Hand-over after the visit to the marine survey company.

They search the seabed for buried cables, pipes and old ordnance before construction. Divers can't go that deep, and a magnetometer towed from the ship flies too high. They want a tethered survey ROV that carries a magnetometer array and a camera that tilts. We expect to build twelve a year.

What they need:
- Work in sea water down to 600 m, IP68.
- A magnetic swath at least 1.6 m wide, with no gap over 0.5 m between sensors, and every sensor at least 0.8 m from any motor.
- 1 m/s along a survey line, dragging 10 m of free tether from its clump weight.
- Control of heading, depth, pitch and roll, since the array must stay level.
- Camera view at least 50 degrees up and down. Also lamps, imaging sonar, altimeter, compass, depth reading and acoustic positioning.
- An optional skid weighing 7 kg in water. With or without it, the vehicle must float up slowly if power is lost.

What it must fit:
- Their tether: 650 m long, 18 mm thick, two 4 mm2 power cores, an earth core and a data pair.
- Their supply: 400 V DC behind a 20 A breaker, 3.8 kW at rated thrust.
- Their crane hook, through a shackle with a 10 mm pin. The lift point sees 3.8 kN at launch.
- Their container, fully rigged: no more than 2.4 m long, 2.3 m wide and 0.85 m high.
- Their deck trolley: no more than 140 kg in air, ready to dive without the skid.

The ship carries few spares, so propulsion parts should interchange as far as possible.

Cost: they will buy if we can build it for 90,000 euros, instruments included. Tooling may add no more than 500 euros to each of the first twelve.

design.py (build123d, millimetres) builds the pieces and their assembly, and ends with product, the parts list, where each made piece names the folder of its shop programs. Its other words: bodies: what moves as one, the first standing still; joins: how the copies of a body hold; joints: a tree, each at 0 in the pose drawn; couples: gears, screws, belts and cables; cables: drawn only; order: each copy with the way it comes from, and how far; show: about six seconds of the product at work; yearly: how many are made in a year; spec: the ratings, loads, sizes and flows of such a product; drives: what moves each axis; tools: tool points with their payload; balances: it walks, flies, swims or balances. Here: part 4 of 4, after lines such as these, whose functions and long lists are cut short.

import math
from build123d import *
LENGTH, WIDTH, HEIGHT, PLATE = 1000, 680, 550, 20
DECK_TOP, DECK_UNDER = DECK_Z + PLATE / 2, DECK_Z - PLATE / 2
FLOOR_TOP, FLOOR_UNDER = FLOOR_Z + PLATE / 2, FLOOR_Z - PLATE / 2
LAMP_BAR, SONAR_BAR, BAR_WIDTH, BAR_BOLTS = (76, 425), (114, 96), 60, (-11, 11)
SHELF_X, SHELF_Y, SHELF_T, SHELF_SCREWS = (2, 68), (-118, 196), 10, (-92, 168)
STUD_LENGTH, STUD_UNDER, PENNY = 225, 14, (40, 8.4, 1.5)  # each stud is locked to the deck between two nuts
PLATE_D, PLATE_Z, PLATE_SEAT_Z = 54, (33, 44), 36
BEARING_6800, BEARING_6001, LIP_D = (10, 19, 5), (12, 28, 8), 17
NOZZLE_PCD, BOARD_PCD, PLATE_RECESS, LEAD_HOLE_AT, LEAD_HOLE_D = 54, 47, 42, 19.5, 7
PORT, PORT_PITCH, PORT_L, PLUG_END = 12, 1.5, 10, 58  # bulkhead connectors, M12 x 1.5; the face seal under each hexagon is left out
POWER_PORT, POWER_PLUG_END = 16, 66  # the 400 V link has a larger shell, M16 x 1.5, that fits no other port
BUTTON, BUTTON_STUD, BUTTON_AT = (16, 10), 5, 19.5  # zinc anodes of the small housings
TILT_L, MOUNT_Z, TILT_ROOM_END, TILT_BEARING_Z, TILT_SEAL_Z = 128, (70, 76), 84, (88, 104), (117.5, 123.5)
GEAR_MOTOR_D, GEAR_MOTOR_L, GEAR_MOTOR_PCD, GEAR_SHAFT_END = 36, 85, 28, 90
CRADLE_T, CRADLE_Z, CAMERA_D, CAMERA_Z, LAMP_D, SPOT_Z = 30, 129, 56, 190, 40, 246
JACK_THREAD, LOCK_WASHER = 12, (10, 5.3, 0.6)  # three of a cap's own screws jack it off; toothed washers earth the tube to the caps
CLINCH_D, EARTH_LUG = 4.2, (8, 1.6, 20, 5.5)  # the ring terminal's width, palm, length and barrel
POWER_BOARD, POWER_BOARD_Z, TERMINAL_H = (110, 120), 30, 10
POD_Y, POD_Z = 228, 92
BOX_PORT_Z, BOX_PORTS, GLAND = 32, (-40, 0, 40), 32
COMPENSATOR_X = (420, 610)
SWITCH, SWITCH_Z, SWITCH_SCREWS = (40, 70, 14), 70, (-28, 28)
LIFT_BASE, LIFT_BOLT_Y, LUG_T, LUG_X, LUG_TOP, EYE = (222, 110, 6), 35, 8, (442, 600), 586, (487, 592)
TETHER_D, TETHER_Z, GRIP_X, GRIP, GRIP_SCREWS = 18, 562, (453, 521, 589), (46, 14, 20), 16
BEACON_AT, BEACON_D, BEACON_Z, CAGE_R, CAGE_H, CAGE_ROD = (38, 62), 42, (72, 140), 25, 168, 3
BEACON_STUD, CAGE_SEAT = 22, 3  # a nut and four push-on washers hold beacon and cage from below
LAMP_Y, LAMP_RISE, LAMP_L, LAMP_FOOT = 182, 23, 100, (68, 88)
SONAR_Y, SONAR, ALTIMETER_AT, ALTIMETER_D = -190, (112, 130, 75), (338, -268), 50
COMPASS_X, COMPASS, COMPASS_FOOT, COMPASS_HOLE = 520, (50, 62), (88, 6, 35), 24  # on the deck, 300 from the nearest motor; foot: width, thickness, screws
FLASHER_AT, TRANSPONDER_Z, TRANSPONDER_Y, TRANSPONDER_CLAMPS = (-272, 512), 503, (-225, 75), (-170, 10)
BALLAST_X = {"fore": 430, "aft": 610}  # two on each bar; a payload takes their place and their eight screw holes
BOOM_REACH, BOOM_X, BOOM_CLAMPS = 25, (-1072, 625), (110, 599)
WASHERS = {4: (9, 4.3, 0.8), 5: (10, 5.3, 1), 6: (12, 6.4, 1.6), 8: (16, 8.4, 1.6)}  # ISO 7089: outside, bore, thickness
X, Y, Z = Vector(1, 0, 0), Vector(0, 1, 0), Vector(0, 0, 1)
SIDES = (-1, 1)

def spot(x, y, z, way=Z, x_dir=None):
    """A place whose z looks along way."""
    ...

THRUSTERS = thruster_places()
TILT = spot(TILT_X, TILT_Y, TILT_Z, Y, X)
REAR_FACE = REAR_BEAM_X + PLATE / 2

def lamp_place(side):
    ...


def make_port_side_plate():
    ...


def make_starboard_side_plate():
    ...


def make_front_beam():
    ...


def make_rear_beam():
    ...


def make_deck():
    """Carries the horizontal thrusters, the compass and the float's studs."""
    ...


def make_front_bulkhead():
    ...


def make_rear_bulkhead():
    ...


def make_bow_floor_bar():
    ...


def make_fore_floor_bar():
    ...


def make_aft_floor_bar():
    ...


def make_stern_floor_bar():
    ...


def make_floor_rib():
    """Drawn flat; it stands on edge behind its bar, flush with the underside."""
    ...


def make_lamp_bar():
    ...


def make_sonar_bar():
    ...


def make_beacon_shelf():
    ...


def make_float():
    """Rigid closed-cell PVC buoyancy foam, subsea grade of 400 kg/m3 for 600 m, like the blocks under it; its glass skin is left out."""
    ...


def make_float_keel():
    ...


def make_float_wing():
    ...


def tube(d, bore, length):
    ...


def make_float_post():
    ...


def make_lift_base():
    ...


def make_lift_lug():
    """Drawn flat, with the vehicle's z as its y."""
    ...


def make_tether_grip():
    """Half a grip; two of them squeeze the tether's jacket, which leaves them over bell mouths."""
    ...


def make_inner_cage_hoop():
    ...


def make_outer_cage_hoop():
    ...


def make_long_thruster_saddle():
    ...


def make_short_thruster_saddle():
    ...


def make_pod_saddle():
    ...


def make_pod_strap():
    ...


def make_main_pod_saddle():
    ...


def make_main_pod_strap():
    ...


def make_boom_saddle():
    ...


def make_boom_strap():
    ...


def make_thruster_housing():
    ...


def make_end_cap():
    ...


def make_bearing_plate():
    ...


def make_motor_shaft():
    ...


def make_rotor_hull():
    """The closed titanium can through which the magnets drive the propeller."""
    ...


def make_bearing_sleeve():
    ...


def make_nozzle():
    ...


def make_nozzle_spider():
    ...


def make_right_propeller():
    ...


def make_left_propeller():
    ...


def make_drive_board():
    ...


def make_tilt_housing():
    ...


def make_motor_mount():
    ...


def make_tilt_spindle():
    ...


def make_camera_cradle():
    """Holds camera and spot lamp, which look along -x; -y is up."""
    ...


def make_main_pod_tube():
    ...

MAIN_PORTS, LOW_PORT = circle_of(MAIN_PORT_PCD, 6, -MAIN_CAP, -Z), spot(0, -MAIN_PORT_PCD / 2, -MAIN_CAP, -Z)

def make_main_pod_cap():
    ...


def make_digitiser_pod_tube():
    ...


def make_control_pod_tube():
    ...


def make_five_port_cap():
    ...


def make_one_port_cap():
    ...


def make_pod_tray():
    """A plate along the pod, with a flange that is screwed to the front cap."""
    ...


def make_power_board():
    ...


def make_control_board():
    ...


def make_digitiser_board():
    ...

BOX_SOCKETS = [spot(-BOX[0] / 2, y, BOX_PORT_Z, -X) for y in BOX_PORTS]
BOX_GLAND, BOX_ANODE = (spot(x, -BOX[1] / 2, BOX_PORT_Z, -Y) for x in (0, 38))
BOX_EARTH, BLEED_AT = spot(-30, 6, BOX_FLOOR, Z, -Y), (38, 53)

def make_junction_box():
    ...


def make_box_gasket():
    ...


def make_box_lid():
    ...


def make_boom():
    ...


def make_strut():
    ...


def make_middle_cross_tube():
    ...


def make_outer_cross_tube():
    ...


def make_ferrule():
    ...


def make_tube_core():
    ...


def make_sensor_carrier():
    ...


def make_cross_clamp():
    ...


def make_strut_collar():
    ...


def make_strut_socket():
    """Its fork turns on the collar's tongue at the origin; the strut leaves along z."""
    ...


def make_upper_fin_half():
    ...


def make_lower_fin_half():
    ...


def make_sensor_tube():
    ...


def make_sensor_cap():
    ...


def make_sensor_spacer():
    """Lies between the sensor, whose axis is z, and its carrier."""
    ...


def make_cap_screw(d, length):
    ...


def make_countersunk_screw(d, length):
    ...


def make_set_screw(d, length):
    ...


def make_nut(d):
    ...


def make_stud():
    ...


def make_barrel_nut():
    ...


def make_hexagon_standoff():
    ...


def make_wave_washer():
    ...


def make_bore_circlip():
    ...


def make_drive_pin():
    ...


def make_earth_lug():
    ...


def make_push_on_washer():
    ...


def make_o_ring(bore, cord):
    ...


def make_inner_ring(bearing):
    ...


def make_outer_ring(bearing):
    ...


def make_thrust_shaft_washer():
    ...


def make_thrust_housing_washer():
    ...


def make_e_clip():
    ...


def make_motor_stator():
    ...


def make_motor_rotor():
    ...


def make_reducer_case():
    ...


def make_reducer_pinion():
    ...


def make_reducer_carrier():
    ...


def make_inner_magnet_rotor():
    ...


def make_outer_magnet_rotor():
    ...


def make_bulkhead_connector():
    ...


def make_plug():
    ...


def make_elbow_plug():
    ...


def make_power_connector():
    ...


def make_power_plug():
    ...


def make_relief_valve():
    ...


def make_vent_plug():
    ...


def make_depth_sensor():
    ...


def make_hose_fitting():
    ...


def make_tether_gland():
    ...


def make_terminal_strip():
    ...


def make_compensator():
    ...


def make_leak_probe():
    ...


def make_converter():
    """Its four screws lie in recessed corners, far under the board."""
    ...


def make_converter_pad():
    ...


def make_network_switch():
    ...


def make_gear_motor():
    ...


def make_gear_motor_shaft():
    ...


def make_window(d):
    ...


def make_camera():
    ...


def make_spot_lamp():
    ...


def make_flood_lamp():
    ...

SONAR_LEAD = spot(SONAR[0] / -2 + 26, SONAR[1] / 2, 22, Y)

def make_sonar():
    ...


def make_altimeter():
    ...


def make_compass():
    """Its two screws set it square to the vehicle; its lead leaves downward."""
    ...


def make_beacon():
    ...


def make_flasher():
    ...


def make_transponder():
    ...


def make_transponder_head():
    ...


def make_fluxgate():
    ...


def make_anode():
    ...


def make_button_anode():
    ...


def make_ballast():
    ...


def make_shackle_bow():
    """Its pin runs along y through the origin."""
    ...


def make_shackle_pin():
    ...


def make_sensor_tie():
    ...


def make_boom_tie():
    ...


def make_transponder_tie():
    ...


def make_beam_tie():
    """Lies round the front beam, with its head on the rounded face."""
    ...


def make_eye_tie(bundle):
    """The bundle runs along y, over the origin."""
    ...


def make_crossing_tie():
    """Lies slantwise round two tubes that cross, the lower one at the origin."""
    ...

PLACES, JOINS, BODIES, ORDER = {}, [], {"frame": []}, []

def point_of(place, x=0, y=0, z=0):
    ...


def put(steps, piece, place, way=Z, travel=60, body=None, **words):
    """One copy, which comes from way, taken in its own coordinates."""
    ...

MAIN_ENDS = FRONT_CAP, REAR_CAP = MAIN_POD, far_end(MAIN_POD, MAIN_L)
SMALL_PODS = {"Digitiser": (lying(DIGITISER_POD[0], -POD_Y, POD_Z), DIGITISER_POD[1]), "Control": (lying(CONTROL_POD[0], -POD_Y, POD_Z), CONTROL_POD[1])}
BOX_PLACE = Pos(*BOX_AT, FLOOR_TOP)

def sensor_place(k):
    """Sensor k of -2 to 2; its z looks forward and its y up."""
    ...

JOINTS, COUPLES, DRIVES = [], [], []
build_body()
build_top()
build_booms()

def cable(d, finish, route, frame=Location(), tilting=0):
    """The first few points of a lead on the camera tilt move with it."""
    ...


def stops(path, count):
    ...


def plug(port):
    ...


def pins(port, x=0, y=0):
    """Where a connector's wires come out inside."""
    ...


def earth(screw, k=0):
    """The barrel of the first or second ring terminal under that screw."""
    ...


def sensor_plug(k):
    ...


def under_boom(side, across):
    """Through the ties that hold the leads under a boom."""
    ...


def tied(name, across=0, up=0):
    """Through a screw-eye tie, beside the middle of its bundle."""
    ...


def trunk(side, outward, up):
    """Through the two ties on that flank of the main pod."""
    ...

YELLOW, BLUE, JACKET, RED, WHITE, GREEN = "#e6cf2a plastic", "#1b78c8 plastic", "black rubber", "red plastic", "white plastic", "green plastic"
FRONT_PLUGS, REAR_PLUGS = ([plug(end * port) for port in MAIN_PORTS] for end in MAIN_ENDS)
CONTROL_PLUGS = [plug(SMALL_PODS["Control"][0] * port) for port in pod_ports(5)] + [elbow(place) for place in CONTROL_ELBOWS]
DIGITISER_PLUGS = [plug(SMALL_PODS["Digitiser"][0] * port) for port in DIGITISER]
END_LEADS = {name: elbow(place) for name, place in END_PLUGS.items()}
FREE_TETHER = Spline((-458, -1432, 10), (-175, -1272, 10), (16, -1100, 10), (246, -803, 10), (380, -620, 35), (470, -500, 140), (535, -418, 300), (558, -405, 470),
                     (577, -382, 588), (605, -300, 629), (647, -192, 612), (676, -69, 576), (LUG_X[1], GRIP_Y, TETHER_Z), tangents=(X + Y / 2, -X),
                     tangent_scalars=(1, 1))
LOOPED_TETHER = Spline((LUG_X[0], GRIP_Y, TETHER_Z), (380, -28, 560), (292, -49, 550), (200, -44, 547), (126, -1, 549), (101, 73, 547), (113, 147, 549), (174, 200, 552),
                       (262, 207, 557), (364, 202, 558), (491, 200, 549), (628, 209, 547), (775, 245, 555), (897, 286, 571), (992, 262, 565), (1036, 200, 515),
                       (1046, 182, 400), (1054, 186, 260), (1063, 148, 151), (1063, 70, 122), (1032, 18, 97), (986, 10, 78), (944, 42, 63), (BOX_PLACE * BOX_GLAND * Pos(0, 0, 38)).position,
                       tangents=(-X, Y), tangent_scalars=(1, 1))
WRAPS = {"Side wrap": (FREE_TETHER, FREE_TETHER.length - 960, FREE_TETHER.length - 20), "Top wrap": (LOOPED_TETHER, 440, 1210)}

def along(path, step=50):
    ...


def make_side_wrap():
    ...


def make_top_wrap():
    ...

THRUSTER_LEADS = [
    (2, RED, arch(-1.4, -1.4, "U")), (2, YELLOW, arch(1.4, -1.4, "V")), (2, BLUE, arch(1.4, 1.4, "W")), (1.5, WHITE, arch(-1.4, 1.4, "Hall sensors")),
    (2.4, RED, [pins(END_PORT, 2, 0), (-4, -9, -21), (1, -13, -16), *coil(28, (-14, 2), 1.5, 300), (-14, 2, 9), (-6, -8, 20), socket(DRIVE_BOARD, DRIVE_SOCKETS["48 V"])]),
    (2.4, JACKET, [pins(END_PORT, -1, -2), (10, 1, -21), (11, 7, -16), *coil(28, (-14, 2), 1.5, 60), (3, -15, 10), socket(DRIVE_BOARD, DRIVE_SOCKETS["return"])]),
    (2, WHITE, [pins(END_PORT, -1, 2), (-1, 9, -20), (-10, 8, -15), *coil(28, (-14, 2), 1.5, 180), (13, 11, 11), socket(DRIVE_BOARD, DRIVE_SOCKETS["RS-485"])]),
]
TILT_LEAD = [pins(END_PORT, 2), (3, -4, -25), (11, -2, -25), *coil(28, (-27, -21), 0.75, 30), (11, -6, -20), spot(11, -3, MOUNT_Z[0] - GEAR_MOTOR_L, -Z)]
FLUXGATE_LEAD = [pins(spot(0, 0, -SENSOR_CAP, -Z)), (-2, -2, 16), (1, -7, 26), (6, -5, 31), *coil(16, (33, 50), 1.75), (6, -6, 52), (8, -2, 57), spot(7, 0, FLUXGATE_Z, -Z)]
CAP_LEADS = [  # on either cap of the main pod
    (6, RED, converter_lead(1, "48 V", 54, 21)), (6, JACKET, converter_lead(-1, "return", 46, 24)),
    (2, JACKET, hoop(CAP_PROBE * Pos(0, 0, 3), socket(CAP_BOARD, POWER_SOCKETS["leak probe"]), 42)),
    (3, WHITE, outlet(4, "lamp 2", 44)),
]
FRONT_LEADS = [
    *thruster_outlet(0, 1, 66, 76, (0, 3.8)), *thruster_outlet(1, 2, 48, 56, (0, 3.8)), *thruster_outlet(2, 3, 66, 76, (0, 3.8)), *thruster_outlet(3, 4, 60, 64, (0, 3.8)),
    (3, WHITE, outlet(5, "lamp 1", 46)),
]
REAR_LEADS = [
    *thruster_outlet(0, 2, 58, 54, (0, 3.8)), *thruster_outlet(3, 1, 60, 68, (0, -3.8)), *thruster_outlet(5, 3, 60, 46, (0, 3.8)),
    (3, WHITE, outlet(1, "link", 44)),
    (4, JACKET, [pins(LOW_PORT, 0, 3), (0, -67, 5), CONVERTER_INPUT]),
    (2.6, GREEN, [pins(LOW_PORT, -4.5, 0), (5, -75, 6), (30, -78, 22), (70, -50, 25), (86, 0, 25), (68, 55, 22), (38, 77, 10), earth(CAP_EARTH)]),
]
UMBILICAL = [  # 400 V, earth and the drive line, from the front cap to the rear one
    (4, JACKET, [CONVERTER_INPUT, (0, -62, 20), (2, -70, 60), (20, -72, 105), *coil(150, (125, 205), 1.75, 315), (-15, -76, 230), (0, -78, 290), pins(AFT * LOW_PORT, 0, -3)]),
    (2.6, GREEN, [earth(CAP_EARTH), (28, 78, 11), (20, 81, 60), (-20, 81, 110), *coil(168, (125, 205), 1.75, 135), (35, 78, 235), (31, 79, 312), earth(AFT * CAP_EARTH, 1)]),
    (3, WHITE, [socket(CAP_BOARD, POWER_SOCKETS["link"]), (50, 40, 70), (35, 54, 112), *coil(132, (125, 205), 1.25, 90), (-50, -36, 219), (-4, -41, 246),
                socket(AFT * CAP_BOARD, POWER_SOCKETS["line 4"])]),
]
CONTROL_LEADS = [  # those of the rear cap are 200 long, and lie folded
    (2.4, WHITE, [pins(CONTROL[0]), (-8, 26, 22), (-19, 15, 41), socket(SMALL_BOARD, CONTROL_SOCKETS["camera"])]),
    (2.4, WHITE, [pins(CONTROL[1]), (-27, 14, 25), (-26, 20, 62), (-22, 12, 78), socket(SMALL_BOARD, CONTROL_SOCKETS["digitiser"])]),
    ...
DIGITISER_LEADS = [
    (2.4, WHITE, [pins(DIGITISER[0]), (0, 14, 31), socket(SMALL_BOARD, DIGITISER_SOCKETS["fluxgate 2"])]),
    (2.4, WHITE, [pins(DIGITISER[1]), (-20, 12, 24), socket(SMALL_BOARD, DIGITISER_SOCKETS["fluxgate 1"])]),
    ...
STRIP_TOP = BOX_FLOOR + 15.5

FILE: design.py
BOX_LEADS = [  # from the gland to the terminal strip or the earth screw, and on to the two connectors
    (3.8, RED, [BOX_GLAND * spot(3, 0, -PORT_L, -Z), (4, -25, 45), spot(4.8, -13, STRIP_TOP)]),
    (3.8, JACKET, [BOX_GLAND * spot(-3, 0, -PORT_L, -Z), (12, -37, 44), (8, -14, 44), spot(4.8, -3, STRIP_TOP)]),
    (3, WHITE, [BOX_GLAND * spot(0, 4, -PORT_L, -Z), (20, -25, 38), (14, 22, 47), spot(4.8, 37, STRIP_TOP)]),
    (3.8, RED, [pins(BOX_SOCKETS[0], 0, 2.5), (-27, -33, 42), (-12, -18, 41), spot(-4.8, -13, STRIP_TOP)]),
    (3.8, JACKET, [pins(BOX_SOCKETS[0], 0, -2.5), (-27, -25, 40), (-11, -9, 40), spot(-4.8, -3, STRIP_TOP)]),
    (3, WHITE, [pins(BOX_SOCKETS[2]), (-18, 38, 42), spot(-4.8, 37, STRIP_TOP)]),
    (3.8, GREEN, [BOX_GLAND * spot(0, -4, -PORT_L, -Z), (-17, -38, 19), earth(BOX_EARTH)]),
    (3.8, GREEN, [earth(BOX_EARTH, 1), (-27, 38, 26), (-22, 29, 46), (-27, -6, 40), (-33, -31, 27), pins(BOX_SOCKETS[0], 4)]),
]

for piece in WRAPS:
    put(ORDER, piece, Location(), in_place="wound")

CABLES = [
    cable(TETHER_D, YELLOW, along(FREE_TETHER) + along(LOOPED_TETHER) + [BOX_PLACE * BOX_GLAND * Pos(0, 0, -PORT_L)]),
    cable(10, JACKET, [spot(COMPENSATOR_X[1] + 20, POD_Y, POD_Z, X), (784, 218, 68), BOX_PLACE * BOX_SOCKETS[1] * Pos(0, 0, 26)]),  # oil hose
    cable(12, JACKET, [BOX_PLACE * BOX_SOCKETS[0] * Pos(0, 0, POWER_PLUG_END), (769, 162, 62), (755, 130, 57), (770, 98, 51), (853, 74, 51), (869, 43, 62), (853, 11, 75),
                       REAR_CAP * LOW_PORT * Pos(0, 0, POWER_PLUG_END)]),  # 400 V to the converters
    cable(10, BLUE, [END_LEADS["port vertical"], (398, -258, 245), (412, -195, 185), (435, -155, 142), *trunk(-1, 0, 5.5), (801, -157, 116), (847, -131, 124), (844, -91, 144),
                     REAR_PLUGS[0]]),  # port vertical thruster
    cable(10, BLUE, [END_LEADS["starboard vertical"], (398, 258, 245), (412, 195, 185), (435, 155, 142), *trunk(1, 0, 5.5), (801, 157, 116), (847, 131, 124), (844, 91, 144),
                     REAR_PLUGS[3]]),  # starboard vertical thruster
    cable(10, BLUE, [END_LEADS["stern vertical"], (925, -5, 195), (922, -22, 135), (870, -36, 95), REAR_PLUGS[5]]),  # stern vertical thruster
    cable(10, BLUE, [END_LEADS["port stern"], (728, -294, 312), (676, -286, 341), tied("port deck"), (506, -291, 303), (410, -304, 220),
                     (322, -306, 120), tied("port sill"), (205, -290, 30), (185, -235, 30), (187, -180, 65), (212, -125, 125), (243, -88, 149), FRONT_PLUGS[3]]),  # port stern thruster
    cable(10, BLUE, [END_LEADS["starboard stern"], (742, 281, 140), (742, 225, 103), (722, 170, 96), *trunk(1, 0, -5.5)[::-1], (294, 157, 112), (247, 130, 124), (250, 92, 145),
                     FRONT_PLUGS[0]]),  # starboard stern thruster
    cable(10, BLUE, [END_LEADS["port bow"], (110, -32, 222), FRONT_PLUGS[2]]),  # port bow thruster
    cable(10, BLUE, [END_LEADS["starboard bow"], (110, 32, 222), FRONT_PLUGS[1]]),  # starboard bow thruster
    cable(8, JACKET, [REAR_PLUGS[1], (836, -43, 203), (862, -57, 158), (910, -85, 122), (985, -115, 120), (1032, -148, 140), CONTROL_PLUGS[5]]),  # 24 V and drive line
    cable(7, JACKET, [plug(BOX_PLACE * BOX_SOCKETS[2]), (770, 238, 48), (765, 190, 40), (820, 120, 38), tied("tether data"), (1005, -80, 40), (1040, -135, 60),
                      CONTROL_PLUGS[7]]),  # tether data
    cable(6, JACKET, [spot(*ALTIMETER_AT, FLOOR_TOP + 32), (352, -280, 88), (400, -302, 70), tied("altimeter 1"), tied("altimeter 2"), (735, -260, 58),
                      CONTROL_PLUGS[2] * Pos(2.8, 0, 0)]),  # altimeter
    cable(5, JACKET, [spot(COMPASS_X, 0, DECK_UNDER, -Z), (528, -12, 325), (558, -52, 327), tied("compass 1"), (620, -128, 315), (622, -168, 200), (608, -174, 100),
                      (613, -189, 50), tied("compass 2"), (685, -208, 46), (735, -232, 60), CONTROL_PLUGS[2] * Pos(-2.8, 0, 0)]),  # compass, moulded into the altimeter's plug: four pins each
    cable(7, JACKET, [DIGITISER_PLUGS[5], (728, -243, 110), CONTROL_PLUGS[1]]),  # digitiser
    cable(7, JACKET, [lamp_place(-1) * Pos(0, 0, LAMP_L), (133, -162, 444), (148, -108, 408), tied("port lamp"), (176, -72, 240), (200, -48, 135), (240, -38, 96),
                      FRONT_PLUGS[4]]),  # port flood lamp
    cable(7, JACKET, [lamp_place(1) * Pos(0, 0, LAMP_L), (133, 162, 444), (148, 108, 408), tied("starboard lamp"), (176, 72, 240), (200, 48, 135), (240, 38, 96),
                      FRONT_PLUGS[5]]),  # starboard flood lamp
    cable(7, JACKET, [Pos(SONAR_BAR[0], SONAR_Y, SONAR_BAR[1] + PLATE / 2) * SONAR_LEAD * Pos(0, 0, 18), (95, -72, 118), tied("sonar"), (240, -100, 105), (380, -138, 112),
                      *trunk(-1, -3.7, -6), (720, -172, 90), CONTROL_PLUGS[3]]),  # sonar
    cable(7, JACKET, [END_LEADS["tilt"], (86, -285, 224), tied("port post 2", -2.5), (153, -299, 97), (143, -256, 62), tied("bow port", 2.5), (175, -152, 52), (262, -133, 76), (381, -149, 111),
                      *trunk(-1, 3.7, -6), (719, -176, 108), CONTROL_PLUGS[4]]),  # tilt motor
    cable(6, JACKET, [spot(REAR_FACE + BOOM_REACH, TRANSPONDER_Y[0], TRANSPONDER_Z, -Y), (1016, -260, 478), tied("transponder"), (1018, -268, 250), (1040, -266, 150),
                      CONTROL_PLUGS[8]]),  # transponder
    cable(5, JACKET, [Pos(*BEACON_AT, HEIGHT + SHELF_T) * spot(0, -7, BEACON_Z[0] - 7, -Y), (37, 40, 619), (35, 31, 603), (33, 24, 581), (34, 4, 567), (52, -62, 565),
                      (82, -132, 562), (87, -200, 551), (85, -246, 528), (105, -280, 471), (117, -303, 416), (98, -311, 365), tied("port post 1"), tied("port post 2", 3.5), (160, -305, 108), (156, -257, 61), tied("bow port", -3.5),
                      (182, -163, 50), (260, -143, 70), (380, -128, 100), *trunk(-1, -7.8, 0), (800, -132, 85), tied("beacon"), (1025, -132, 60), (1040, -143, 94), CONTROL_PLUGS[6]]),  # beacon
    cable(6, JACKET, [TILT * spot(LAMP_L / 2, 0, CAMERA_Z, X), TILT * spot(76, 5, 216, Z), TILT * spot(76, 8, 261, Z), TILT * spot(50, 8, 287, -X),
                      TILT * spot(21, 7, 299, Z - X), TILT * spot(4, 0, 351), (82, 280, 322), tied("starboard post 1", 3.1), tied("starboard post 2", 3.1), (160, 298, 103), (152, 250, 50), tied("bow starboard"),
                      tied("bow middle"), (190, -70, 55), (300, -140, 95), (400, -158, 120), *trunk(-1, 7.5, 0), (720, -190, 124), CONTROL_PLUGS[0]], tilting=5),  # camera
    cable(6, JACKET, [*stops(TILT * TangentArc((LAMP_L / 2, 0, SPOT_Z), (LAMP_L / 2, 0, SPOT_Z + 40), tangent=X), 4), TILT * spot(13, -2, 300, Z - X),
                      TILT * spot(-4, 0, 351), (72, 280, 322), tied("starboard post 1", -3.1), tied("starboard post 2", -3.1), (152, 312, 104), tied("starboard sill"), (320, 260, 55),
                      (390, 175, 105), *trunk(1, 7.7, 0), (770, 147, 103), (842, 101, 96), (837, 52, 95), REAR_PLUGS[4]], tilting=6),  # spot lamp
    cable(5, JACKET, [sensor_plug(-2), (-701, -889, 46), (-640, -799, 26), (-625, -620, 31), (-613, -451, 85), (-583, -388, 125), *under_boom(-1, -6.5),
                      (-10, -335, 110), (50, -275, 52), tied("port boom", 3, -1.6), (250, -258, 62), DIGITISER_PLUGS[1]]),  # fluxgate 1
    cable(5, JACKET, [sensor_plug(-1), (-701, -444, 59), (-641, -410, 85), (-585, -374, 121), *under_boom(-1, 0), (-12, -328, 113), (48, -270, 57), tied("port boom", 0, 3.3),
                      (250, -240, 85), DIGITISER_PLUGS[0]]),  # fluxgate 2
    cable(5, JACKET, [sensor_plug(0), (-706, -15, 51), (-655, -110, 31), (-640, -239, 46), (-611, -328, 101), (-574, -353, 129), *under_boom(-1, 6.5), (-14, -321, 110),
                      (46, -265, 52), tied("port boom", -3, -1.6), (250, -222, 66), DIGITISER_PLUGS[4]]),  # fluxgate 3
    cable(5, JACKET, [sensor_plug(1), (-701, 444, 59), (-641, 410, 85), (-585, 372, 121), *under_boom(1, -3.5), (-2, 324, 126), (55, 228, 59), tied("starboard boom", -2.5),
                      tied("bow array", 2.5), (159, -166, 35), (240, -214, 45), DIGITISER_PLUGS[2]]),  # fluxgate 4
    cable(5, JACKET, [sensor_plug(2), (-701, 889, 46), (-640, 799, 26), (-625, 620, 31), (-613, 452, 85), (-583, 387, 125), *under_boom(1, 3.5), (2, 328, 122),
                      (73, 236, 61), tied("starboard boom", 2.5), tied("bow array", -2.5), (174, -152, 35), (240, -198, 45), DIGITISER_PLUGS[3]]),  # fluxgate 5
    *[cable(2, WHITE, FLUXGATE_LEAD, sensor_place(k)) for k in range(-2, 3)],
    *[cable(1.2, core, TILT_LEAD, TILT * Rot(0, 0, 120 * k)) for k, core in enumerate((RED, JACKET, WHITE))],
    *[cable(*lead, place) for _, place, _, _ in THRUSTERS for lead in THRUSTER_LEADS],
    *[cable(*lead, FRONT_CAP) for lead in CAP_LEADS + FRONT_LEADS + UMBILICAL],
    *[cable(*lead, REAR_CAP) for lead in CAP_LEADS + REAR_LEADS],
    *[cable(*lead, SMALL_PODS["Control"][0]) for lead in CONTROL_LEADS],
    *[cable(*lead, SMALL_PODS["Digitiser"][0]) for lead in DIGITISER_LEADS],
    *[cable(*lead, BOX_PLACE) for lead in BOX_LEADS],
]


def copies(piece, shape):
    return [place * shape for place in PLACES[piece]]


if __name__ == "__main__":
    assembly = Compound(children=[
        *copies("Port side plate", make_port_side_plate()),  # Port side plate
        *copies("Starboard side plate", make_starboard_side_plate()),  # Starboard side plate
        *copies("Front beam", make_front_beam()),  # Front beam
        *copies("Rear beam", make_rear_beam()),  # Rear beam
        *copies("Front bulkhead", make_front_bulkhead()),  # Front bulkhead
        *copies("Rear bulkhead", make_rear_bulkhead()),  # Rear bulkhead
        *copies("Bow floor bar", make_bow_floor_bar()),  # Bow floor bar
        *copies("Fore floor bar", make_fore_floor_bar()),  # Fore floor bar
        *copies("Aft floor bar", make_aft_floor_bar()),  # Aft floor bar
        *copies("Stern floor bar", make_stern_floor_bar()),  # Stern floor bar
        *copies("Floor rib", make_floor_rib()),  # Floor rib
        *copies("Lamp bar", make_lamp_bar()),  # Lamp bar
        *copies("Sonar bar", make_sonar_bar()),  # Sonar bar
        *copies("Beacon shelf", make_beacon_shelf()),  # Beacon shelf
        *copies("Deck", make_deck()),  # Deck
        *copies("Float", make_float()),  # Float
        *copies("Float keel", make_float_keel()),  # Float keel
        *copies("Float wing", make_float_wing()),  # Float wing
        *copies("Float post", make_float_post()),  # Float post
        *copies("Lift base", make_lift_base()),  # Lift base
        *copies("Lift lug", make_lift_lug()),  # Lift lug
        *copies("Tether grip", make_tether_grip()),  # Tether grip
        *copies("Inner cage hoop", make_inner_cage_hoop()),  # Inner cage hoop
        *copies("Outer cage hoop", make_outer_cage_hoop()),  # Outer cage hoop
        *copies("Long thruster saddle", make_long_thruster_saddle()),  # Long thruster saddle
        *copies("Short thruster saddle", make_short_thruster_saddle()),  # Short thruster saddle
        *copies("Boom saddle", make_boom_saddle()),  # Boom saddle
        *copies("Boom strap", make_boom_strap()),  # Boom strap
        *copies("Camera cradle", make_camera_cradle()),  # Camera cradle
        *copies("Sensor spacer", make_sensor_spacer()),  # Sensor spacer
        *copies("Pod saddle", make_pod_saddle()),  # Pod saddle
        *copies("Pod strap", make_pod_strap()),  # Pod strap
        *copies("Main pod saddle", make_main_pod_saddle()),  # Main pod saddle
        *copies("Main pod strap", make_main_pod_strap()),  # Main pod strap
        *copies("Thruster housing", make_thruster_housing()),  # Thruster housing
        *copies("End cap", make_end_cap()),  # End cap
        *copies("Bearing plate", make_bearing_plate()),  # Bearing plate
        *copies("Motor shaft", make_motor_shaft()),  # Motor shaft
        *copies("Rotor hull", make_rotor_hull()),  # Rotor hull
        *copies("Bearing sleeve", make_bearing_sleeve()),  # Bearing sleeve
        *copies("Nozzle", make_nozzle()),  # Nozzle
        *copies("Nozzle spider", make_nozzle_spider()),  # Nozzle spider
        *copies("Right propeller", make_right_propeller()),  # Right propeller
        *copies("Left propeller", make_left_propeller()),  # Left propeller
        *copies("Cross clamp", make_cross_clamp()),  # Cross clamp
        *copies("Strut collar", make_strut_collar()),  # Strut collar
        *copies("Strut socket", make_strut_socket()),  # Strut socket
        *copies("Drive board", make_drive_board()),  # Drive board
        *copies("Power board", make_power_board()),  # Power board
        *copies("Control board", make_control_board()),  # Control board
        *copies("Digitiser board", make_digitiser_board()),  # Digitiser board
        *copies("Tilt housing", make_tilt_housing()),  # Tilt housing
        *copies("Motor mount", make_motor_mount()),  # Motor mount
        *copies("Tilt spindle", make_tilt_spindle()),  # Tilt spindle
        *copies("Main pod tube", make_main_pod_tube()),  # Main pod tube
        *copies("Main pod cap", make_main_pod_cap()),  # Main pod cap
        *copies("Digitiser pod tube", make_digitiser_pod_tube()),  # Digitiser pod tube
        *copies("Control pod tube", make_control_pod_tube()),  # Control pod tube
        *copies("Five-port cap", make_five_port_cap()),  # Five-port cap
        *copies("One-port cap", make_one_port_cap()),  # One-port cap
        *copies("Pod tray", make_pod_tray()),  # Pod tray
        *copies("Junction box", make_junction_box()),  # Junction box
        *copies("Box gasket", make_box_gasket()),  # Box gasket
        *copies("Box lid", make_box_lid()),  # Box lid
        *copies("Boom", make_boom()),  # Boom
        *copies("Strut", make_strut()),  # Strut
        *copies("Middle cross tube", make_middle_cross_tube()),  # Middle cross tube
        *copies("Outer cross tube", make_outer_cross_tube()),  # Outer cross tube
        *copies("Sensor carrier", make_sensor_carrier()),  # Sensor carrier
        *copies("White carrier", make_sensor_carrier()),  # White carrier
        *copies("Ferrule", make_ferrule()),  # Ferrule
        *copies("Tube core", make_tube_core()),  # Tube core
        *copies("Upper fin half", make_upper_fin_half()),  # Upper fin half
        *copies("Lower fin half", make_lower_fin_half()),  # Lower fin half
        *copies("Sensor tube", make_sensor_tube()),  # Sensor tube
        *copies("Sensor cap", make_sensor_cap()),  # Sensor cap
        *copies("Screw M3x6", make_cap_screw(3, 6)),  # Screw M3x6
        *copies("Screw M3x12", make_cap_screw(3, 12)),  # Screw M3x12
        *copies("Screw M4x8", make_cap_screw(4, 8)),  # Screw M4x8
        *copies("Screw M4x10", make_cap_screw(4, 10)),  # Screw M4x10
        *copies("Screw M4x12", make_cap_screw(4, 12)),  # Screw M4x12
        *copies("Screw M4x20", make_cap_screw(4, 20)),  # Screw M4x20
        *copies("Screw M5x12", make_cap_screw(5, 12)),  # Screw M5x12
        *copies("Screw M5x20", make_cap_screw(5, 20)),  # Screw M5x20
        *copies("Screw M5x25", make_cap_screw(5, 25)),  # Screw M5x25
        *copies("Screw M5x35", make_cap_screw(5, 35)),  # Screw M5x35
        *copies("Screw M5x55", make_cap_screw(5, 55)),  # Screw M5x55
        *copies("Screw M6x25", make_cap_screw(6, 25)),  # Screw M6x25
        *copies("Screw M6x30", make_cap_screw(6, 30)),  # Screw M6x30
        *copies("Screw M6x40", make_cap_screw(6, 40)),  # Screw M6x40
        *copies("Screw M8x30", make_cap_screw(8, 30)),  # Screw M8x30
        *copies("Screw M8x45", make_cap_screw(8, 45)),  # Screw M8x45
        *copies("Countersunk screw M3x8", make_countersunk_screw(3, 8)),  # Countersunk screw M3x8
        *copies("Countersunk screw M4x10", make_countersunk_screw(4, 10)),  # Countersunk screw M4x10
        *copies("Vent screw", make_cap_screw(6, 10)),  # Vent screw
        *copies("Set screw M4x5", make_set_screw(4, 5)),  # Set screw M4x5
        *copies("Set screw M4x8", make_set_screw(4, 8)),  # Set screw M4x8
        *copies("Nut M5", make_nut(5)),  # Nut M5
        *copies("Nut M6", make_nut(6)),  # Nut M6
        *copies("Nut M8", make_nut(8)),  # Nut M8
        *copies("Washer M4", tube(*WASHERS[4])),  # Washer M4
        *copies("Washer M5", tube(*WASHERS[5])),  # Washer M5
        *copies("Washer M6", tube(*WASHERS[6])),  # Washer M6
        *copies("Washer M8", tube(*WASHERS[8])),  # Washer M8
        *copies("Toothed washer", tube(*LOCK_WASHER)),  # Toothed washer
        *copies("Leak probe", make_leak_probe()),  # Leak probe
        *copies("Float stud", make_stud()),  # Float stud
        *copies("Stop washer", tube(20, 10.5, 2)),  # Stop washer
        *copies("E-clip", make_e_clip()),  # E-clip
        *copies("Bore circlip", make_bore_circlip()),  # Bore circlip
        *copies("Drive pin", make_drive_pin()),  # Drive pin
        *copies("O-ring 54.5x2", make_o_ring(54.5, 2)),  # O-ring 54.5x2
        *copies("O-ring 38.5x2", make_o_ring(38.5, 2)),  # O-ring 38.5x2
        *copies("O-ring 76.5x2", make_o_ring(76.5, 2)),  # O-ring 76.5x2
        *copies("O-ring 192x3", make_o_ring(192, 3)),  # O-ring 192x3
        *copies("O-ring 19.5x1.5", make_o_ring(19.5, 1.5)),  # O-ring 19.5x1.5
        *copies("O-ring 12x2", make_o_ring(12, 2)),  # O-ring 12x2
        *copies("Motor bearing inner ring", make_inner_ring(BEARING_6800)),  # Motor bearing inner ring
        *copies("Motor bearing outer ring", make_outer_ring(BEARING_6800)),  # Motor bearing outer ring
        *copies("Tilt bearing inner ring", make_inner_ring(BEARING_6001)),  # Tilt bearing inner ring
        *copies("Tilt bearing outer ring", make_outer_ring(BEARING_6001)),  # Tilt bearing outer ring
        *copies("Float washer", tube(*PENNY)),  # Float washer
        *copies("Barrel nut", make_barrel_nut()),  # Barrel nut
        *copies("Standoff M3x8", tube(CLINCH_D, 3, 8)),  # Standoff M3x8
        *copies("Hexagon standoff", make_hexagon_standoff()),  # Hexagon standoff
        *copies("Earth lug", make_earth_lug()),  # Earth lug
        *copies("Push-on washer", make_push_on_washer()),  # Push-on washer
        *copies("Bleed washer", tube(*WASHERS[4])),  # Bleed washer
        *copies("Wave washer", make_wave_washer()),  # Wave washer
        *copies("Lead bush", tube(LEAD_HOLE_D + 0.9, LEAD_HOLE_D, PLATE_Z[1] - PLATE_Z[0])),  # Lead bush
        *copies("Thrust bearing shaft washer", make_thrust_shaft_washer()),  # Thrust bearing shaft washer
        *copies("Thrust bearing housing washer", make_thrust_housing_washer()),  # Thrust bearing housing washer
        *copies("Motor stator", make_motor_stator()),  # Motor stator
        *copies("Motor rotor", make_motor_rotor()),  # Motor rotor
        *copies("Reducer case", make_reducer_case()),  # Reducer case
        *copies("Reducer sun pinion", make_reducer_pinion()),  # Reducer sun pinion
        *copies("Reducer planet carrier", make_reducer_carrier()),  # Reducer planet carrier
        *copies("Inner magnet rotor", make_inner_magnet_rotor()),  # Inner magnet rotor
        *copies("Outer magnet rotor", make_outer_magnet_rotor()),  # Outer magnet rotor
        *copies("Bulkhead connector", make_bulkhead_connector()),  # Bulkhead connector
        *copies("Plug", make_plug()),  # Plug
        *copies("Blue plug", make_plug()),  # Blue plug
        *copies("Red plug", make_plug()),  # Red plug
        *copies("Elbow plug", make_elbow_plug()),  # Elbow plug
        *copies("Power outlet", make_power_connector()),  # Power outlet
        *copies("Power inlet", make_power_connector()),  # Power inlet
        *copies("Power pin plug", make_power_plug()),  # Power pin plug
        *copies("Power socket plug", make_power_plug()),  # Power socket plug
        *copies("Relief valve", make_relief_valve()),  # Relief valve
        *copies("Vent plug", make_vent_plug()),  # Vent plug
        *copies("Depth sensor", make_depth_sensor()),  # Depth sensor
        *copies("Hose fitting", make_hose_fitting()),  # Hose fitting
        *copies("Tether gland", make_tether_gland()),  # Tether gland
        *copies("Terminal strip", make_terminal_strip()),  # Terminal strip
        *copies("Compensator", make_compensator()),  # Compensator
        *copies("Converter", make_converter()),  # Converter
        *copies("Converter pad", make_converter_pad()),  # Converter pad
        *copies("Network switch", make_network_switch()),  # Network switch
        *copies("Tilt gear motor", make_gear_motor()),  # Tilt gear motor
        *copies("Tilt gear motor shaft", make_gear_motor_shaft()),  # Tilt gear motor shaft
        *copies("Camera", make_camera()),  # Camera
        *copies("Camera window", make_window(CAMERA_D)),  # Camera window
        *copies("Spot lamp", make_spot_lamp()),  # Spot lamp
        *copies("Spot lamp window", make_window(LAMP_D)),  # Spot lamp window
        *copies("Flood lamp", make_flood_lamp()),  # Flood lamp
        *copies("Flood lamp window", make_window(LAMP_D)),  # Flood lamp window
        *copies("Imaging sonar", make_sonar()),  # Imaging sonar
        *copies("Altimeter", make_altimeter()),  # Altimeter
        *copies("Compass", make_compass()),  # Compass
        *copies("Beacon", make_beacon()),  # Beacon
        *copies("Flasher", make_flasher()),  # Flasher
        *copies("Transponder", make_transponder()),  # Transponder
        *copies("Transponder head", make_transponder_head()),  # Transponder head
        *copies("Fluxgate", make_fluxgate()),  # Fluxgate
        *copies("Anode", make_anode()),  # Anode

        *copies("Button anode", make_button_anode()),  # Button anode
        *copies("Ballast", make_ballast()),  # Ballast
        *copies("Shackle bow", make_shackle_bow()),  # Shackle bow
        *copies("Shackle pin", make_shackle_pin()),  # Shackle pin
        *copies("Sensor tie", make_sensor_tie()),  # Sensor tie
        *copies("Boom tie", make_boom_tie()),  # Boom tie
        *copies("Transponder tie", make_transponder_tie()),  # Transponder tie
        *copies("Crossing tie", make_crossing_tie()),  # Crossing tie
        *copies("Beam tie", make_beam_tie()),  # Beam tie
        *copies("Eye tie 7", make_eye_tie(7)),  # Eye tie 7
        *copies("Eye tie 10", make_eye_tie(10)),  # Eye tie 10
        *copies("Eye tie 12", make_eye_tie(12)),  # Eye tie 12
        *copies("Eye tie 22", make_eye_tie(22)),  # Eye tie 22
        *copies("Side wrap", make_side_wrap()),  # Side wrap
        *copies("Top wrap", make_top_wrap()),  # Top wrap
    ])


def made(folder, material, finish, **more):
    return {"folder": folder, "material": material, "finish": finish, **more}


def standard(name, material="stainless steel 316", finish="stainless steel"):
    return {"bought": name, "material": material, "finish": finish}


def bought(name, material, finish, grams, **more):
    return {**standard(name, material, finish), "grams": grams, **more}


def thread(male, d, pitch, start, end, x=0, y=0):
    return {"male": male, "d": d, "pitch": pitch, "from": [x, y, start], "to": [x, y, end]}


ALUMINIUM, STAINLESS, ACETAL, LAMINATE = "aluminium 6061-T6", "stainless steel 316", "acetal (POM)", "phenolic laminate"
BLACK, GREY, DARK = "black plastic", "grey anodised", "black anodised"
MOTOR = "frameless brushless motor 50 x 14, bore 26, 0.42 N m, 48 V 420 W, 7600 rpm, Hall sensors"
REDUCER = "planetary reducer 4:1, 36 mm, 3 N m, sun pinion of hardened stainless steel"
COUPLING = "permanent magnet coupling 48 x 32, 2.5 N m"
GEAR_MOTOR = "planetary gear motor 36 mm, 24 V, 5 rpm, 3 N m, cross-drilled stainless shaft, encoder and built-in RS-485 driver"
CERAMIC_BEARING = "full ceramic thrust ball bearing 51100, 10 x 24 x 9, zirconia races and balls, PEEK cage, runs in water"
EYE_TIE = "cable tie 4.8 x 200, screw eye M5, nylon, 220 N"


def thrust(**turns):
    """Propeller angles for the bow, stern or vertical thrusters. A positive one pulls the vehicle toward the nozzle's end of the thruster."""
    return {f"{name} propeller": hand * turns[name.split()[-1]] for name, _, hand, _ in THRUSTERS if name.split()[-1] in turns}


product = {
    "name": "Underwater survey ROV with magnetometer array",
    "yearly": 12,
    "balances": True,
    "pieces": {
        "Port side plate": made("port_side_plate", "PP", "white plastic"),
        "Starboard side plate": made("starboard_side_plate", "PP", "white plastic"),
        "Front beam": made("front_beam", "PP", "white plastic"),
        "Rear beam": made("rear_beam", "PP", "white plastic"),
        "Front bulkhead": made("front_bulkhead", ALUMINIUM, GREY),
        "Rear bulkhead": made("rear_bulkhead", ALUMINIUM, GREY),
        "Bow floor bar": made("bow_floor_bar", "PP", "white plastic"),
        "Fore floor bar": made("fore_floor_bar", "PP", "white plastic"),
        "Aft floor bar": made("aft_floor_bar", "PP", "white plastic"),
        "Stern floor bar": made("stern_floor_bar", "PP", "white plastic"),
        "Floor rib": made("floor_rib", STAINLESS, "stainless steel"),
        "Lamp bar": made("lamp_bar", "PP", "white plastic"),
        "Sonar bar": made("sonar_bar", "PP", "white plastic"),
        "Beacon shelf": made("beacon_shelf", "PP", "white plastic"),
        "Deck": made("deck", "PP", "white plastic"),
        "Float": made("float", "foam", "#e8304f paint"),
        "Float keel": made("float_keel", "foam", "#e8304f paint"),
        "Float wing": made("float_wing", "foam", "#e8304f paint"),
        "Float post": made("float_post", ACETAL, BLACK),
        "Lift base": made("lift_base", STAINLESS, "stainless steel"),
        "Lift lug": made("lift_lug", STAINLESS, "stainless steel"),
        "Tether grip": made("tether_grip", STAINLESS, "stainless steel"),
        "Inner cage hoop": made("inner_cage_hoop", STAINLESS, "stainless steel"),
        "Outer cage hoop": made("outer_cage_hoop", STAINLESS, "stainless steel"),
        "Long thruster saddle": made("long_thruster_saddle", "PA12", BLACK),
        "Short thruster saddle": made("short_thruster_saddle", "PA12", BLACK),
        "Boom saddle": made("boom_saddle", ACETAL, BLACK),
        "Boom strap": made("boom_strap", ACETAL, BLACK),
        "Camera cradle": made("camera_cradle", ACETAL, BLACK),
        "Sensor spacer": made("sensor_spacer", "PA12", BLACK),
        "Pod saddle": made("pod_saddle", ACETAL, "white plastic"),
        "Pod strap": made("pod_strap", ACETAL, "white plastic"),
        "Main pod saddle": made("main_pod_saddle", ACETAL, "white plastic"),
        "Main pod strap": made("main_pod_strap", ACETAL, "white plastic"),
        "Thruster housing": made("thruster_housing", ALUMINIUM, GREY),
        "End cap": made("end_cap", ALUMINIUM, GREY),
        "Bearing plate": made("bearing_plate", ALUMINIUM, GREY),
        "Motor shaft": made("motor_shaft", "stainless steel 303", "stainless steel"),
        "Rotor hull": made("rotor_hull", "titanium grade 2", "titanium"),
        "Bearing sleeve": made("bearing_sleeve", ACETAL, "white plastic"),
        "Nozzle": made("nozzle", "HDPE", "#23262e plastic"),
        "Nozzle spider": made("nozzle_spider", ACETAL, BLACK),
        "Right propeller": made("right_propeller", "PA12", BLACK),
        "Left propeller": made("left_propeller", "PA12", BLACK),
        "Cross clamp": made("cross_clamp", "PA12", BLACK),
        "Strut collar": made("strut_collar", "PA12", BLACK),
        "Strut socket": made("strut_socket", "PA12", BLACK),
        "Drive board": made("drive_board", "FR4", "green"),
        "Power board": made("power_board", "FR4", "green"),
        "Control board": made("control_board", "FR4", "green"),
        "Digitiser board": made("digitiser_board", "FR4", "green"),
        "Tilt housing": made("tilt_housing", ALUMINIUM, DARK),
        "Motor mount": made("motor_mount", ALUMINIUM, "aluminium"),
        "Tilt spindle": made("tilt_spindle", STAINLESS, "stainless steel"),
        "Main pod tube": made("main_pod_tube", ALUMINIUM, GREY),
        "Main pod cap": made("main_pod_cap", ALUMINIUM, GREY),
        "Digitiser pod tube": made("digitiser_pod_tube", ALUMINIUM, DARK),
        "Control pod tube": made("control_pod_tube", ALUMINIUM, DARK),
        "Five-port cap": made("five_port_cap", ALUMINIUM, DARK),
        "One-port cap": made("one_port_cap", ALUMINIUM, DARK),
        "Pod tray": made("pod_tray", "aluminium 5052-H32", "aluminium"),
        "Junction box": made("junction_box", ALUMINIUM, DARK),
        "Box gasket": made("box_gasket", "rubber NBR", "black rubber"),
        "Box lid": made("box_lid", "acrylic", "clear"),
        "Boom": made("boom", LAMINATE, "#26272b plastic"),
        "Strut": made("strut", LAMINATE, "#26272b plastic"),
        "Middle cross tube": made("middle_cross_tube", LAMINATE, "#26272b plastic"),
        "Outer cross tube": made("outer_cross_tube", LAMINATE, "#26272b plastic"),
        "Sensor carrier": made("sensor_carrier", LAMINATE, "#26272b plastic"),
        "White carrier": made("white_carrier", "PVC", "white plastic"),
        "Ferrule": made("ferrule", LAMINATE, BLACK),
        "Tube core": made("tube_core", "foam", "grey plastic"),
        "Upper fin half": made("upper_fin_half", "HDPE", "#0f6fd6 plastic"),
        "Lower fin half": made("lower_fin_half", "HDPE", "#0f6fd6 plastic"),
        "Sensor tube": made("sensor_tube", "PVC", BLACK),
        "Sensor cap": made("sensor_cap", "PVC", BLACK),
        "Screw M3x6": standard("ISO4762 M3x6"),
        "Screw M3x12": standard("ISO4762 M3x12"),
        "Screw M4x8": standard("ISO4762 M4x8"),
        "Screw M4x10": standard("ISO4762 M4x10"),
        "Screw M4x12": standard("ISO4762 M4x12"),
        "Screw M4x20": standard("ISO4762 M4x20"),
        "Screw M5x12": standard("ISO4762 M5x12"),
        "Screw M5x20": standard("ISO4762 M5x20"),
        "Screw M5x25": standard("ISO4762 M5x25"),
        "Screw M5x35": standard("ISO4762 M5x35"),
        "Screw M5x55": standard("ISO4762 M5x55"),
        "Screw M6x25": standard("ISO4762 M6x25"),
        "Screw M6x30": standard("ISO4762 M6x30"),
        "Screw M6x40": standard("ISO4762 M6x40"),
        "Screw M8x30": standard("ISO4762 M8x30"),
        "Screw M8x45": standard("ISO4762 M8x45"),
        "Countersunk screw M3x8": standard("ISO10642 M3x8"),
        "Countersunk screw M4x10": standard("ISO10642 M4x10"),
        "Vent screw": bought("sealing screw M6 x 10 with an O-ring under its head, A4", STAINLESS, "stainless steel", 4.8, threads=[thread(True, 6, 1, 0, -10)]),
        "Set screw M4x5": standard("ISO4026 M4x5"),
        "Set screw M4x8": standard("ISO4026 M4x8"),
        "Nut M5": standard("ISO7040 M5"),
        "Nut M6": standard("ISO7040 M6"),
        "Nut M8": standard("ISO7040 M8"),
        "Washer M4": standard("ISO7089 M4"),
        "Washer M5": standard("ISO7089 M5"),
        "Washer M6": standard("ISO7089 M6"),
        "Washer M8": standard("ISO7089 M8"),
        "Toothed washer": bought("serrated lock washer DIN 6798 A 5.3, A4", STAINLESS, "stainless steel", 0.25),
        "Leak probe": bought("self-adhesive leak probe, two electrodes under a sponge, 3.3 V", "epoxy", "white plastic", 1),
        "Float stud": standard(f"ROD M8x{STUD_LENGTH}"),
        "Stop washer": standard("ISO7089 M10"),
        "E-clip": standard("DIN6799 8"),
        "Bore circlip": bought("bore circlip DIN 472 28 x 1.2, groove 29.4 x 1.3", "spring steel", "blackened spring steel", 1.777, flexible=True),
        "Drive pin": standard("ISO2338 3x12"),
        "O-ring 54.5x2": standard("ORING 54.5x2", "rubber NBR", "black rubber"),
        "O-ring 38.5x2": standard("ORING 38.5x2", "rubber NBR", "black rubber"),
        "O-ring 76.5x2": standard("ORING 76.5x2", "rubber NBR", "black rubber"),
        "O-ring 192x3": standard("ORING 192x3", "rubber NBR", "black rubber"),
        "O-ring 19.5x1.5": standard("ORING 19.5x1.5", "rubber NBR", "black rubber"),
        "O-ring 12x2": standard("ORING 12x2", "rubber NBR", "black rubber"),
        "Motor bearing inner ring": standard("BEARING 6800", "bearing steel 100Cr6", "steel"),
        "Motor bearing outer ring": standard("BEARING 6800", "bearing steel 100Cr6", "steel"),
        "Tilt bearing inner ring": standard("BEARING 6001", "bearing steel 100Cr6", "steel"),
        "Tilt bearing outer ring": standard("BEARING 6001", "bearing steel 100Cr6", "steel"),
        "Float washer": bought("penny washer M8, 40 x 1.5, A4", STAINLESS, "stainless steel", 14),
        "Barrel nut": bought("cross dowel barrel nut M8, 12 x 16, A4", STAINLESS, "stainless steel", 10, threads=[{"male": False, "d": 8, "pitch": 1.25, "from": [-6, 0, 0], "to": [6, 0, 0]}]),
        "Standoff M3x8": standard("STANDOFF M3x8"),
        "Hexagon standoff": bought("male-female hexagon standoff M3 x 30 + 6, 5.5 across flats, brass", "brass", "brass", 6.68, threads=[thread(True, 3, 0.5, -0.75, -6), thread(False, 3, 0.5, POWER_BOARD_Z, POWER_BOARD_Z - 6)]),
        "Earth lug": bought("bare ring terminal 4 to 6 mm2, M4", "copper, tinned", "tin", 1.9),
        "Push-on washer": bought("push-on retaining washer for 3 mm rod, 9.7 x 1.3, A4", STAINLESS, "stainless steel", 0.1),
        "Bleed washer": standard("NYLON M4", "PA6", "white plastic"),
        "Wave washer": bought("wave spring washer for bearing 626, 18.6 x 15.3 x 0.25, 25 N", "spring steel", "steel", 0.172, flexible=True),
        "Lead bush": bought("insulating bush 7 x 8 x 11", "PA6", "white plastic", 0.2),
        "Thrust bearing shaft washer": bought(CERAMIC_BEARING, "zirconia ceramic", "white ceramic", 5.4),
        "Thrust bearing housing washer": bought(CERAMIC_BEARING, "zirconia ceramic", "white ceramic", 8.5),
        "Motor stator": bought(MOTOR, "laminated silicon steel and copper", "copper", 114),
        "Motor rotor": bought(MOTOR, "steel ring with neodymium magnets", "nickel", 49),
        "Reducer case": bought(REDUCER, "steel", "steel", 85),
        "Reducer sun pinion": bought(REDUCER, "stainless steel 420", "stainless steel", 4),
        "Reducer planet carrier": bought(REDUCER, "steel", "steel", 70),
        "Inner magnet rotor": bought(COUPLING, "neodymium magnets on a steel hub", "nickel", 165),
        "Outer magnet rotor": bought(COUPLING, "neodymium magnets, sealed in stainless steel 316", "stainless steel", 160),
        "Bulkhead connector": bought("wet-mateable bulkhead connector M12 x 1.5 with O-ring, 8 keyed pins, 600 V 10 A a pin", STAINLESS, "stainless steel", 38, threads=[thread(True, PORT, PORT_PITCH, 0, -PORT_L), thread(True, 15.5, 1.27, 10, 18)]),
        "Plug": bought("wet-mateable inline plug with locking sleeve, 8 keyed sockets, 600 V 10 A a pin", "polyurethane", BLACK, 16, threads=[thread(False, 15.5, 1.27, 10, 18)]),
        "Blue plug": bought("wet-mateable inline plug with locking sleeve, 8 keyed sockets, 600 V 10 A a pin", "polyurethane", "#1c2fa8 plastic", 16, threads=[thread(False, 15.5, 1.27, 10, 18)]),
        "Red plug": bought("wet-mateable inline plug with locking sleeve, 8 keyed sockets, 600 V 10 A a pin", "polyurethane", "#8c1626 plastic", 16, threads=[thread(False, 15.5, 1.27, 10, 18)]),
        "Elbow plug": bought("wet-mateable right-angle plug with locking sleeve, 8 keyed sockets, 600 V 10 A a pin", "polyurethane", BLACK, 18, threads=[thread(False, 15.5, 1.27, 10, 18)]),
        "Power outlet": bought("wet-mateable power bulkhead connector M16 x 1.5 with O-ring, 3 keyed sockets, 600 V 25 A", STAINLESS, "stainless steel", 80, threads=[thread(True, POWER_PORT, 1.5, 0, -PORT_L), thread(True, 22, 1.5, 10, 18)]),
        "Power inlet": bought("wet-mateable power bulkhead connector M16 x 1.5 with O-ring, 3 keyed pins, 600 V 25 A", STAINLESS, "stainless steel", 80, threads=[thread(True, POWER_PORT, 1.5, 0, -PORT_L), thread(True, 22, 1.5, 10, 18)]),
        "Power pin plug": bought("wet-mateable power plug with locking sleeve, 3 keyed pins, 600 V 25 A", "polyurethane", BLACK, 32, threads=[thread(False, 22, 1.5, 10, 18)]),
        "Power socket plug": bought("wet-mateable power plug with locking sleeve, 3 keyed sockets, 600 V 25 A", "polyurethane", BLACK, 32, threads=[thread(False, 22, 1.5, 10, 18)]),
        "Relief valve": bought("subsea pressure relief valve M16 x 1.5 with O-ring, opens outward at 0.7 bar", STAINLESS, "stainless steel", 60, threads=[thread(True, POWER_PORT, 1.5, 0, -PORT_L)]),
        "Vent plug": bought("vent and vacuum test plug M12 x 1.5 with O-rings", STAINLESS, "stainless steel", 35, threads=[thread(True, PORT, PORT_PITCH, 0, -PORT_L)]),
        "Depth sensor": bought("pressure sensor 100 bar, I2C, M12 x 1.5", STAINLESS, "stainless steel", 45, threads=[thread(True, PORT, PORT_PITCH, 0, -PORT_L)]),
        "Hose fitting": bought("hose fitting M12 x 1.5 for 10 mm hose", STAINLESS, "stainless steel", 35, threads=[thread(True, PORT, PORT_PITCH, 0, -PORT_L)]),
        "Tether gland": bought("cable gland M32 x 1.5, IP68, for 18 mm cable", STAINLESS, "stainless steel", 190, threads=[thread(True, GLAND, 1.5, 0, -PORT_L)]),
        "Terminal strip": bought("barrier terminal block for oil, 6 ways, 600 V 30 A", "PA6", "white plastic", 23),
        "Compensator": bought("spring-loaded oil compensator, 0.5 litre, 0.7 bar", ACETAL, BLACK, 1400),
        "Converter": bought("isolated DC-DC converter 250-425 V to 48 V, 3 kW, 94%, fused input, cooled through its base", "aluminium", "aluminium", 560),
        "Converter pad": bought("thermal gap pad 125 x 72 x 1, 3 W/mK", "silicone", "grey rubber", 26),
        "Network switch": bought("five-port network switch with serial port and tether modem, 24 V 3 W", "aluminium", "aluminium", 60, threads=[thread(False, 3, 0.5, 0, 6, 0, y) for y in SWITCH_SCREWS]),
        "Tilt gear motor": bought(GEAR_MOTOR, "steel", "steel", 380, threads=[thread(False, 3, 0.5, MOUNT_Z[0], MOUNT_Z[0] - 7, 0, side * GEAR_MOTOR_PCD / 2) for side in SIDES]),
        "Tilt gear motor shaft": bought(GEAR_MOTOR, "stainless steel 303", "stainless steel", 12),
        "Camera": bought("subsea HD camera, 600 m, 24 V 4 W", "anodised aluminium", DARK, 380),
        "Camera window": bought("subsea HD camera, 600 m, 24 V 4 W", "glass", "clear", 20),
        "Spot lamp": bought("subsea LED spot lamp, 600 m, 48 V 30 W", "anodised aluminium", DARK, 210),
        "Spot lamp window": bought("subsea LED spot lamp, 600 m, 48 V 30 W", "glass", "clear", 9),
        "Flood lamp": bought("subsea LED flood lamp, 3500 lm, 600 m, 48 V 35 W", "anodised aluminium", "blue anodised", 220, threads=[{"male": False, "d": 5, "pitch": 0.8, "from": [0, -LAMP_RISE, z], "to": [0, 7 - LAMP_RISE, z]} for z in LAMP_FOOT]),
        "Flood lamp window": bought("subsea LED flood lamp, 3500 lm, 600 m, 48 V 35 W", "glass", "clear", 9),
        "Imaging sonar": bought("multibeam imaging sonar, 600 m, 24 V 20 W", "anodised aluminium", DARK, 1600, threads=[thread(False, 5, 0.8, 0, 8, 0, side * 40) for side in SIDES]),
        "Altimeter": bought("echo altimeter 500 kHz, 24 V 2 W", ACETAL, "#4a5d78 plastic", 260),
        "Compass": bought("tilt-compensated magnetic compass with gyros (AHRS), 0.5 degrees, 600 m, RS-485, 24 V 1 W", ACETAL, BLACK, 190),
        "Beacon": bought("acoustic positioning beacon, 24 V 3 W", "polyurethane", BLACK, 170, threads=[thread(True, 8, 1.25, 0, -BEACON_STUD)]),
        "Flasher": bought("self-contained recovery flasher", ACETAL, BLACK, 230, threads=[{"male": False, "d": 5, "pitch": 0.8, "from": [0, 15 + side * 12, 4], "to": [8, 15 + side * 12, 4]} for side in SIDES]),
        "Transponder": bought("acoustic transponder, 600 m, 24 V 5 W", "anodised aluminium", "#c9cbc8 anodised aluminium", 560),
        "Transponder head": bought("acoustic transponder, 600 m, 24 V 5 W", "polyurethane", BLACK, 90),
        "Fluxgate": bought("three-axis fluxgate magnetometer module, 12 V 0.4 W", "epoxy", "green", 60),
        "Anode": bought("zinc anode 40 x 22 with M6 stud", "zinc", "zinc", 175, threads=[thread(True, 6, 1, 0, -9)]),
        "Button anode": bought("zinc button anode 16 x 10 with M4 stud", "zinc", "zinc", 14, threads=[thread(True, 4, 0.7, 0, -BUTTON_STUD)]),
        "Ballast": bought("coated lead trim weight 2 kg with two M6 inserts", "lead", "dark grey paint", 2000, threads=[thread(False, 6, 1, 0, 14, 0, side * 30) for side in SIDES]),
        "Shackle bow": bought("bow shackle 10 mm, A4, working load 600 kg", STAINLESS, "stainless steel", 120, threads=[{"male": False, "d": 10, "pitch": 1.5, "from": [0, -8, 0], "to": [0, -18, 0]}]),
        "Shackle pin": bought("bow shackle 10 mm, A4, working load 600 kg", STAINLESS, "stainless steel", 35, threads=[thread(True, 10, 1.5, -8, -19)]),
        "Sensor tie": bought("cable tie 4.8 x 300, nylon, 220 N", "PA6", BLACK, 2, flexible=True),
        "Boom tie": bought("cable tie 4.8 x 200, nylon, 220 N", "PA6", BLACK, 1.3, flexible=True),
        "Transponder tie": bought("cable tie 4.8 x 300, nylon, 220 N", "PA6", BLACK, 2, flexible=True),
        "Crossing tie": bought("cable tie 4.8 x 300, nylon, 220 N", "PA6", BLACK, 2, flexible=True),
        "Beam tie": bought("cable tie 4.8 x 300, nylon, 220 N", "PA6", BLACK, 2, flexible=True),
        "Eye tie 7": bought(EYE_TIE, "PA6", BLACK, 1.5, flexible=True),
        "Eye tie 10": bought(EYE_TIE, "PA6", BLACK, 1.5, flexible=True),
        "Eye tie 12": bought(EYE_TIE, "PA6", BLACK, 1.5, flexible=True),
        "Eye tie 22": bought(EYE_TIE, "PA6", BLACK, 1.5, flexible=True),
        "Side wrap": bought("spiral cable wrap, bore 15, which springs tight on an 18 mm cable", "HDPE", BLACK, 39, flexible=True),
        "Top wrap": bought("spiral cable wrap, bore 15, which springs tight on an 18 mm cable", "HDPE", BLACK, 31, flexible=True),
    },
    "bodies": BODIES,
    "joins": JOINS,
    "joints": JOINTS,
    "couples": COUPLES,
    "drives": DRIVES,
    "tools": [{"on": "Fore floor bar-1", "at": [sum(BALLAST_X.values()) / 2, 0, FLOOR_UNDER], "payload_kg": 7},  # a skid, screwed under the fore and aft bars in place of the trim weights
              {"on": "Camera-1", "at": point_of(TILT, x=-LAMP_L / 2 + 6, z=CAMERA_Z), "payload_kg": 0.2}],  # an estimate for a laser scaler strapped to the camera
    # Rails: 400 V 18 A from the surface supply through 650 m of tether (4 mm2 cores, 5.6 ohm), the junction box and the power link to two converters.
    # At rated thrust they take 3.3 kW at 346 V and 9.5 A, at the peak of all seven motors 5.2 kW at 304 V and 17 A. The supply has the insulation monitor,
    # a 20 A type Z breaker (a short at the vehicle draws 71 A and trips it at once) and the stop button, which opens it and so cuts all drives.
    # The earth core is screwed to the junction box and to each main pod cap; toothed washers under the cap screws carry it on to the tube.
    # 48 V 62 A from each converter through 10 mm2 leads to its power board (57 A at the peak on the front cap, 44 A on the rear one). 24 V 2.4 A from the rear
    # power board, on a fuse of its own, through the link cable to the control board. 12 V, 5 V and 3.3 V are made on the boards that use them.
    # Connector pins are doubled above 10 A.
    # Each thruster motor (8.8 A, 14 A at its peak) and its Hall sensors: the 14 A drive board in its own housing; a 15 A outlet of a power board and the
    # RS-485 line reach it through its blue cable (the front board feeds the four horizontal thrusters, the rear board the three vertical ones).
    # The line's ground core has 100 ohm in it, so no motor current returns that way. The converters take no current back: each drive board senses
    # the bus and opens its bridge above 52 V, so that the water stops the propeller (its motor makes less than 48 V at full speed).
    # Camera tilt motor and its encoder (24 V, 0.4 A): its built-in driver, on a fused outlet of the control board, through the tilt cable.
    # Lamps (48 V, 0.7 A): the dimmers of the power boards, each behind its own 2 A fuse. Camera, sonar, altimeter, compass, beacon, transponder,
    # digitiser: fused 24 V outlets of the control board, each with its own cable; camera and sonar also reach the network switch.
    # Depth sensor and leak probes: their sockets. Fluxgates (12 V): the digitiser board, through the boom cables. There are no brakes or fans.
    "cables": CABLES,
    "order": ORDER,
    "show": [
        {"move": {**thrust(vertical=-360), "camera tilt": -55}, "seconds": 2},
        {"move": {**thrust(bow=-360, stern=-360), "camera tilt": -25}, "seconds": 2},
        {"move": {**thrust(bow=-540, stern=-540, vertical=0), "camera tilt": 50}, "seconds": 2},
        {"move": {"camera tilt": 0}, "seconds": 0.8}],
    "spec": {"grams": 99000, "depth_m": 600, "volts": 400, "watts": 3800, "ip": 68, "use": "sea water, outdoor",
             "loads": [{"on": "Lift lug-1", "newtons": 3800, "way": [0, 0, 1], "at": [EYE[0], 0, EYE[1]]}]},  # three times its weight, at launch
}
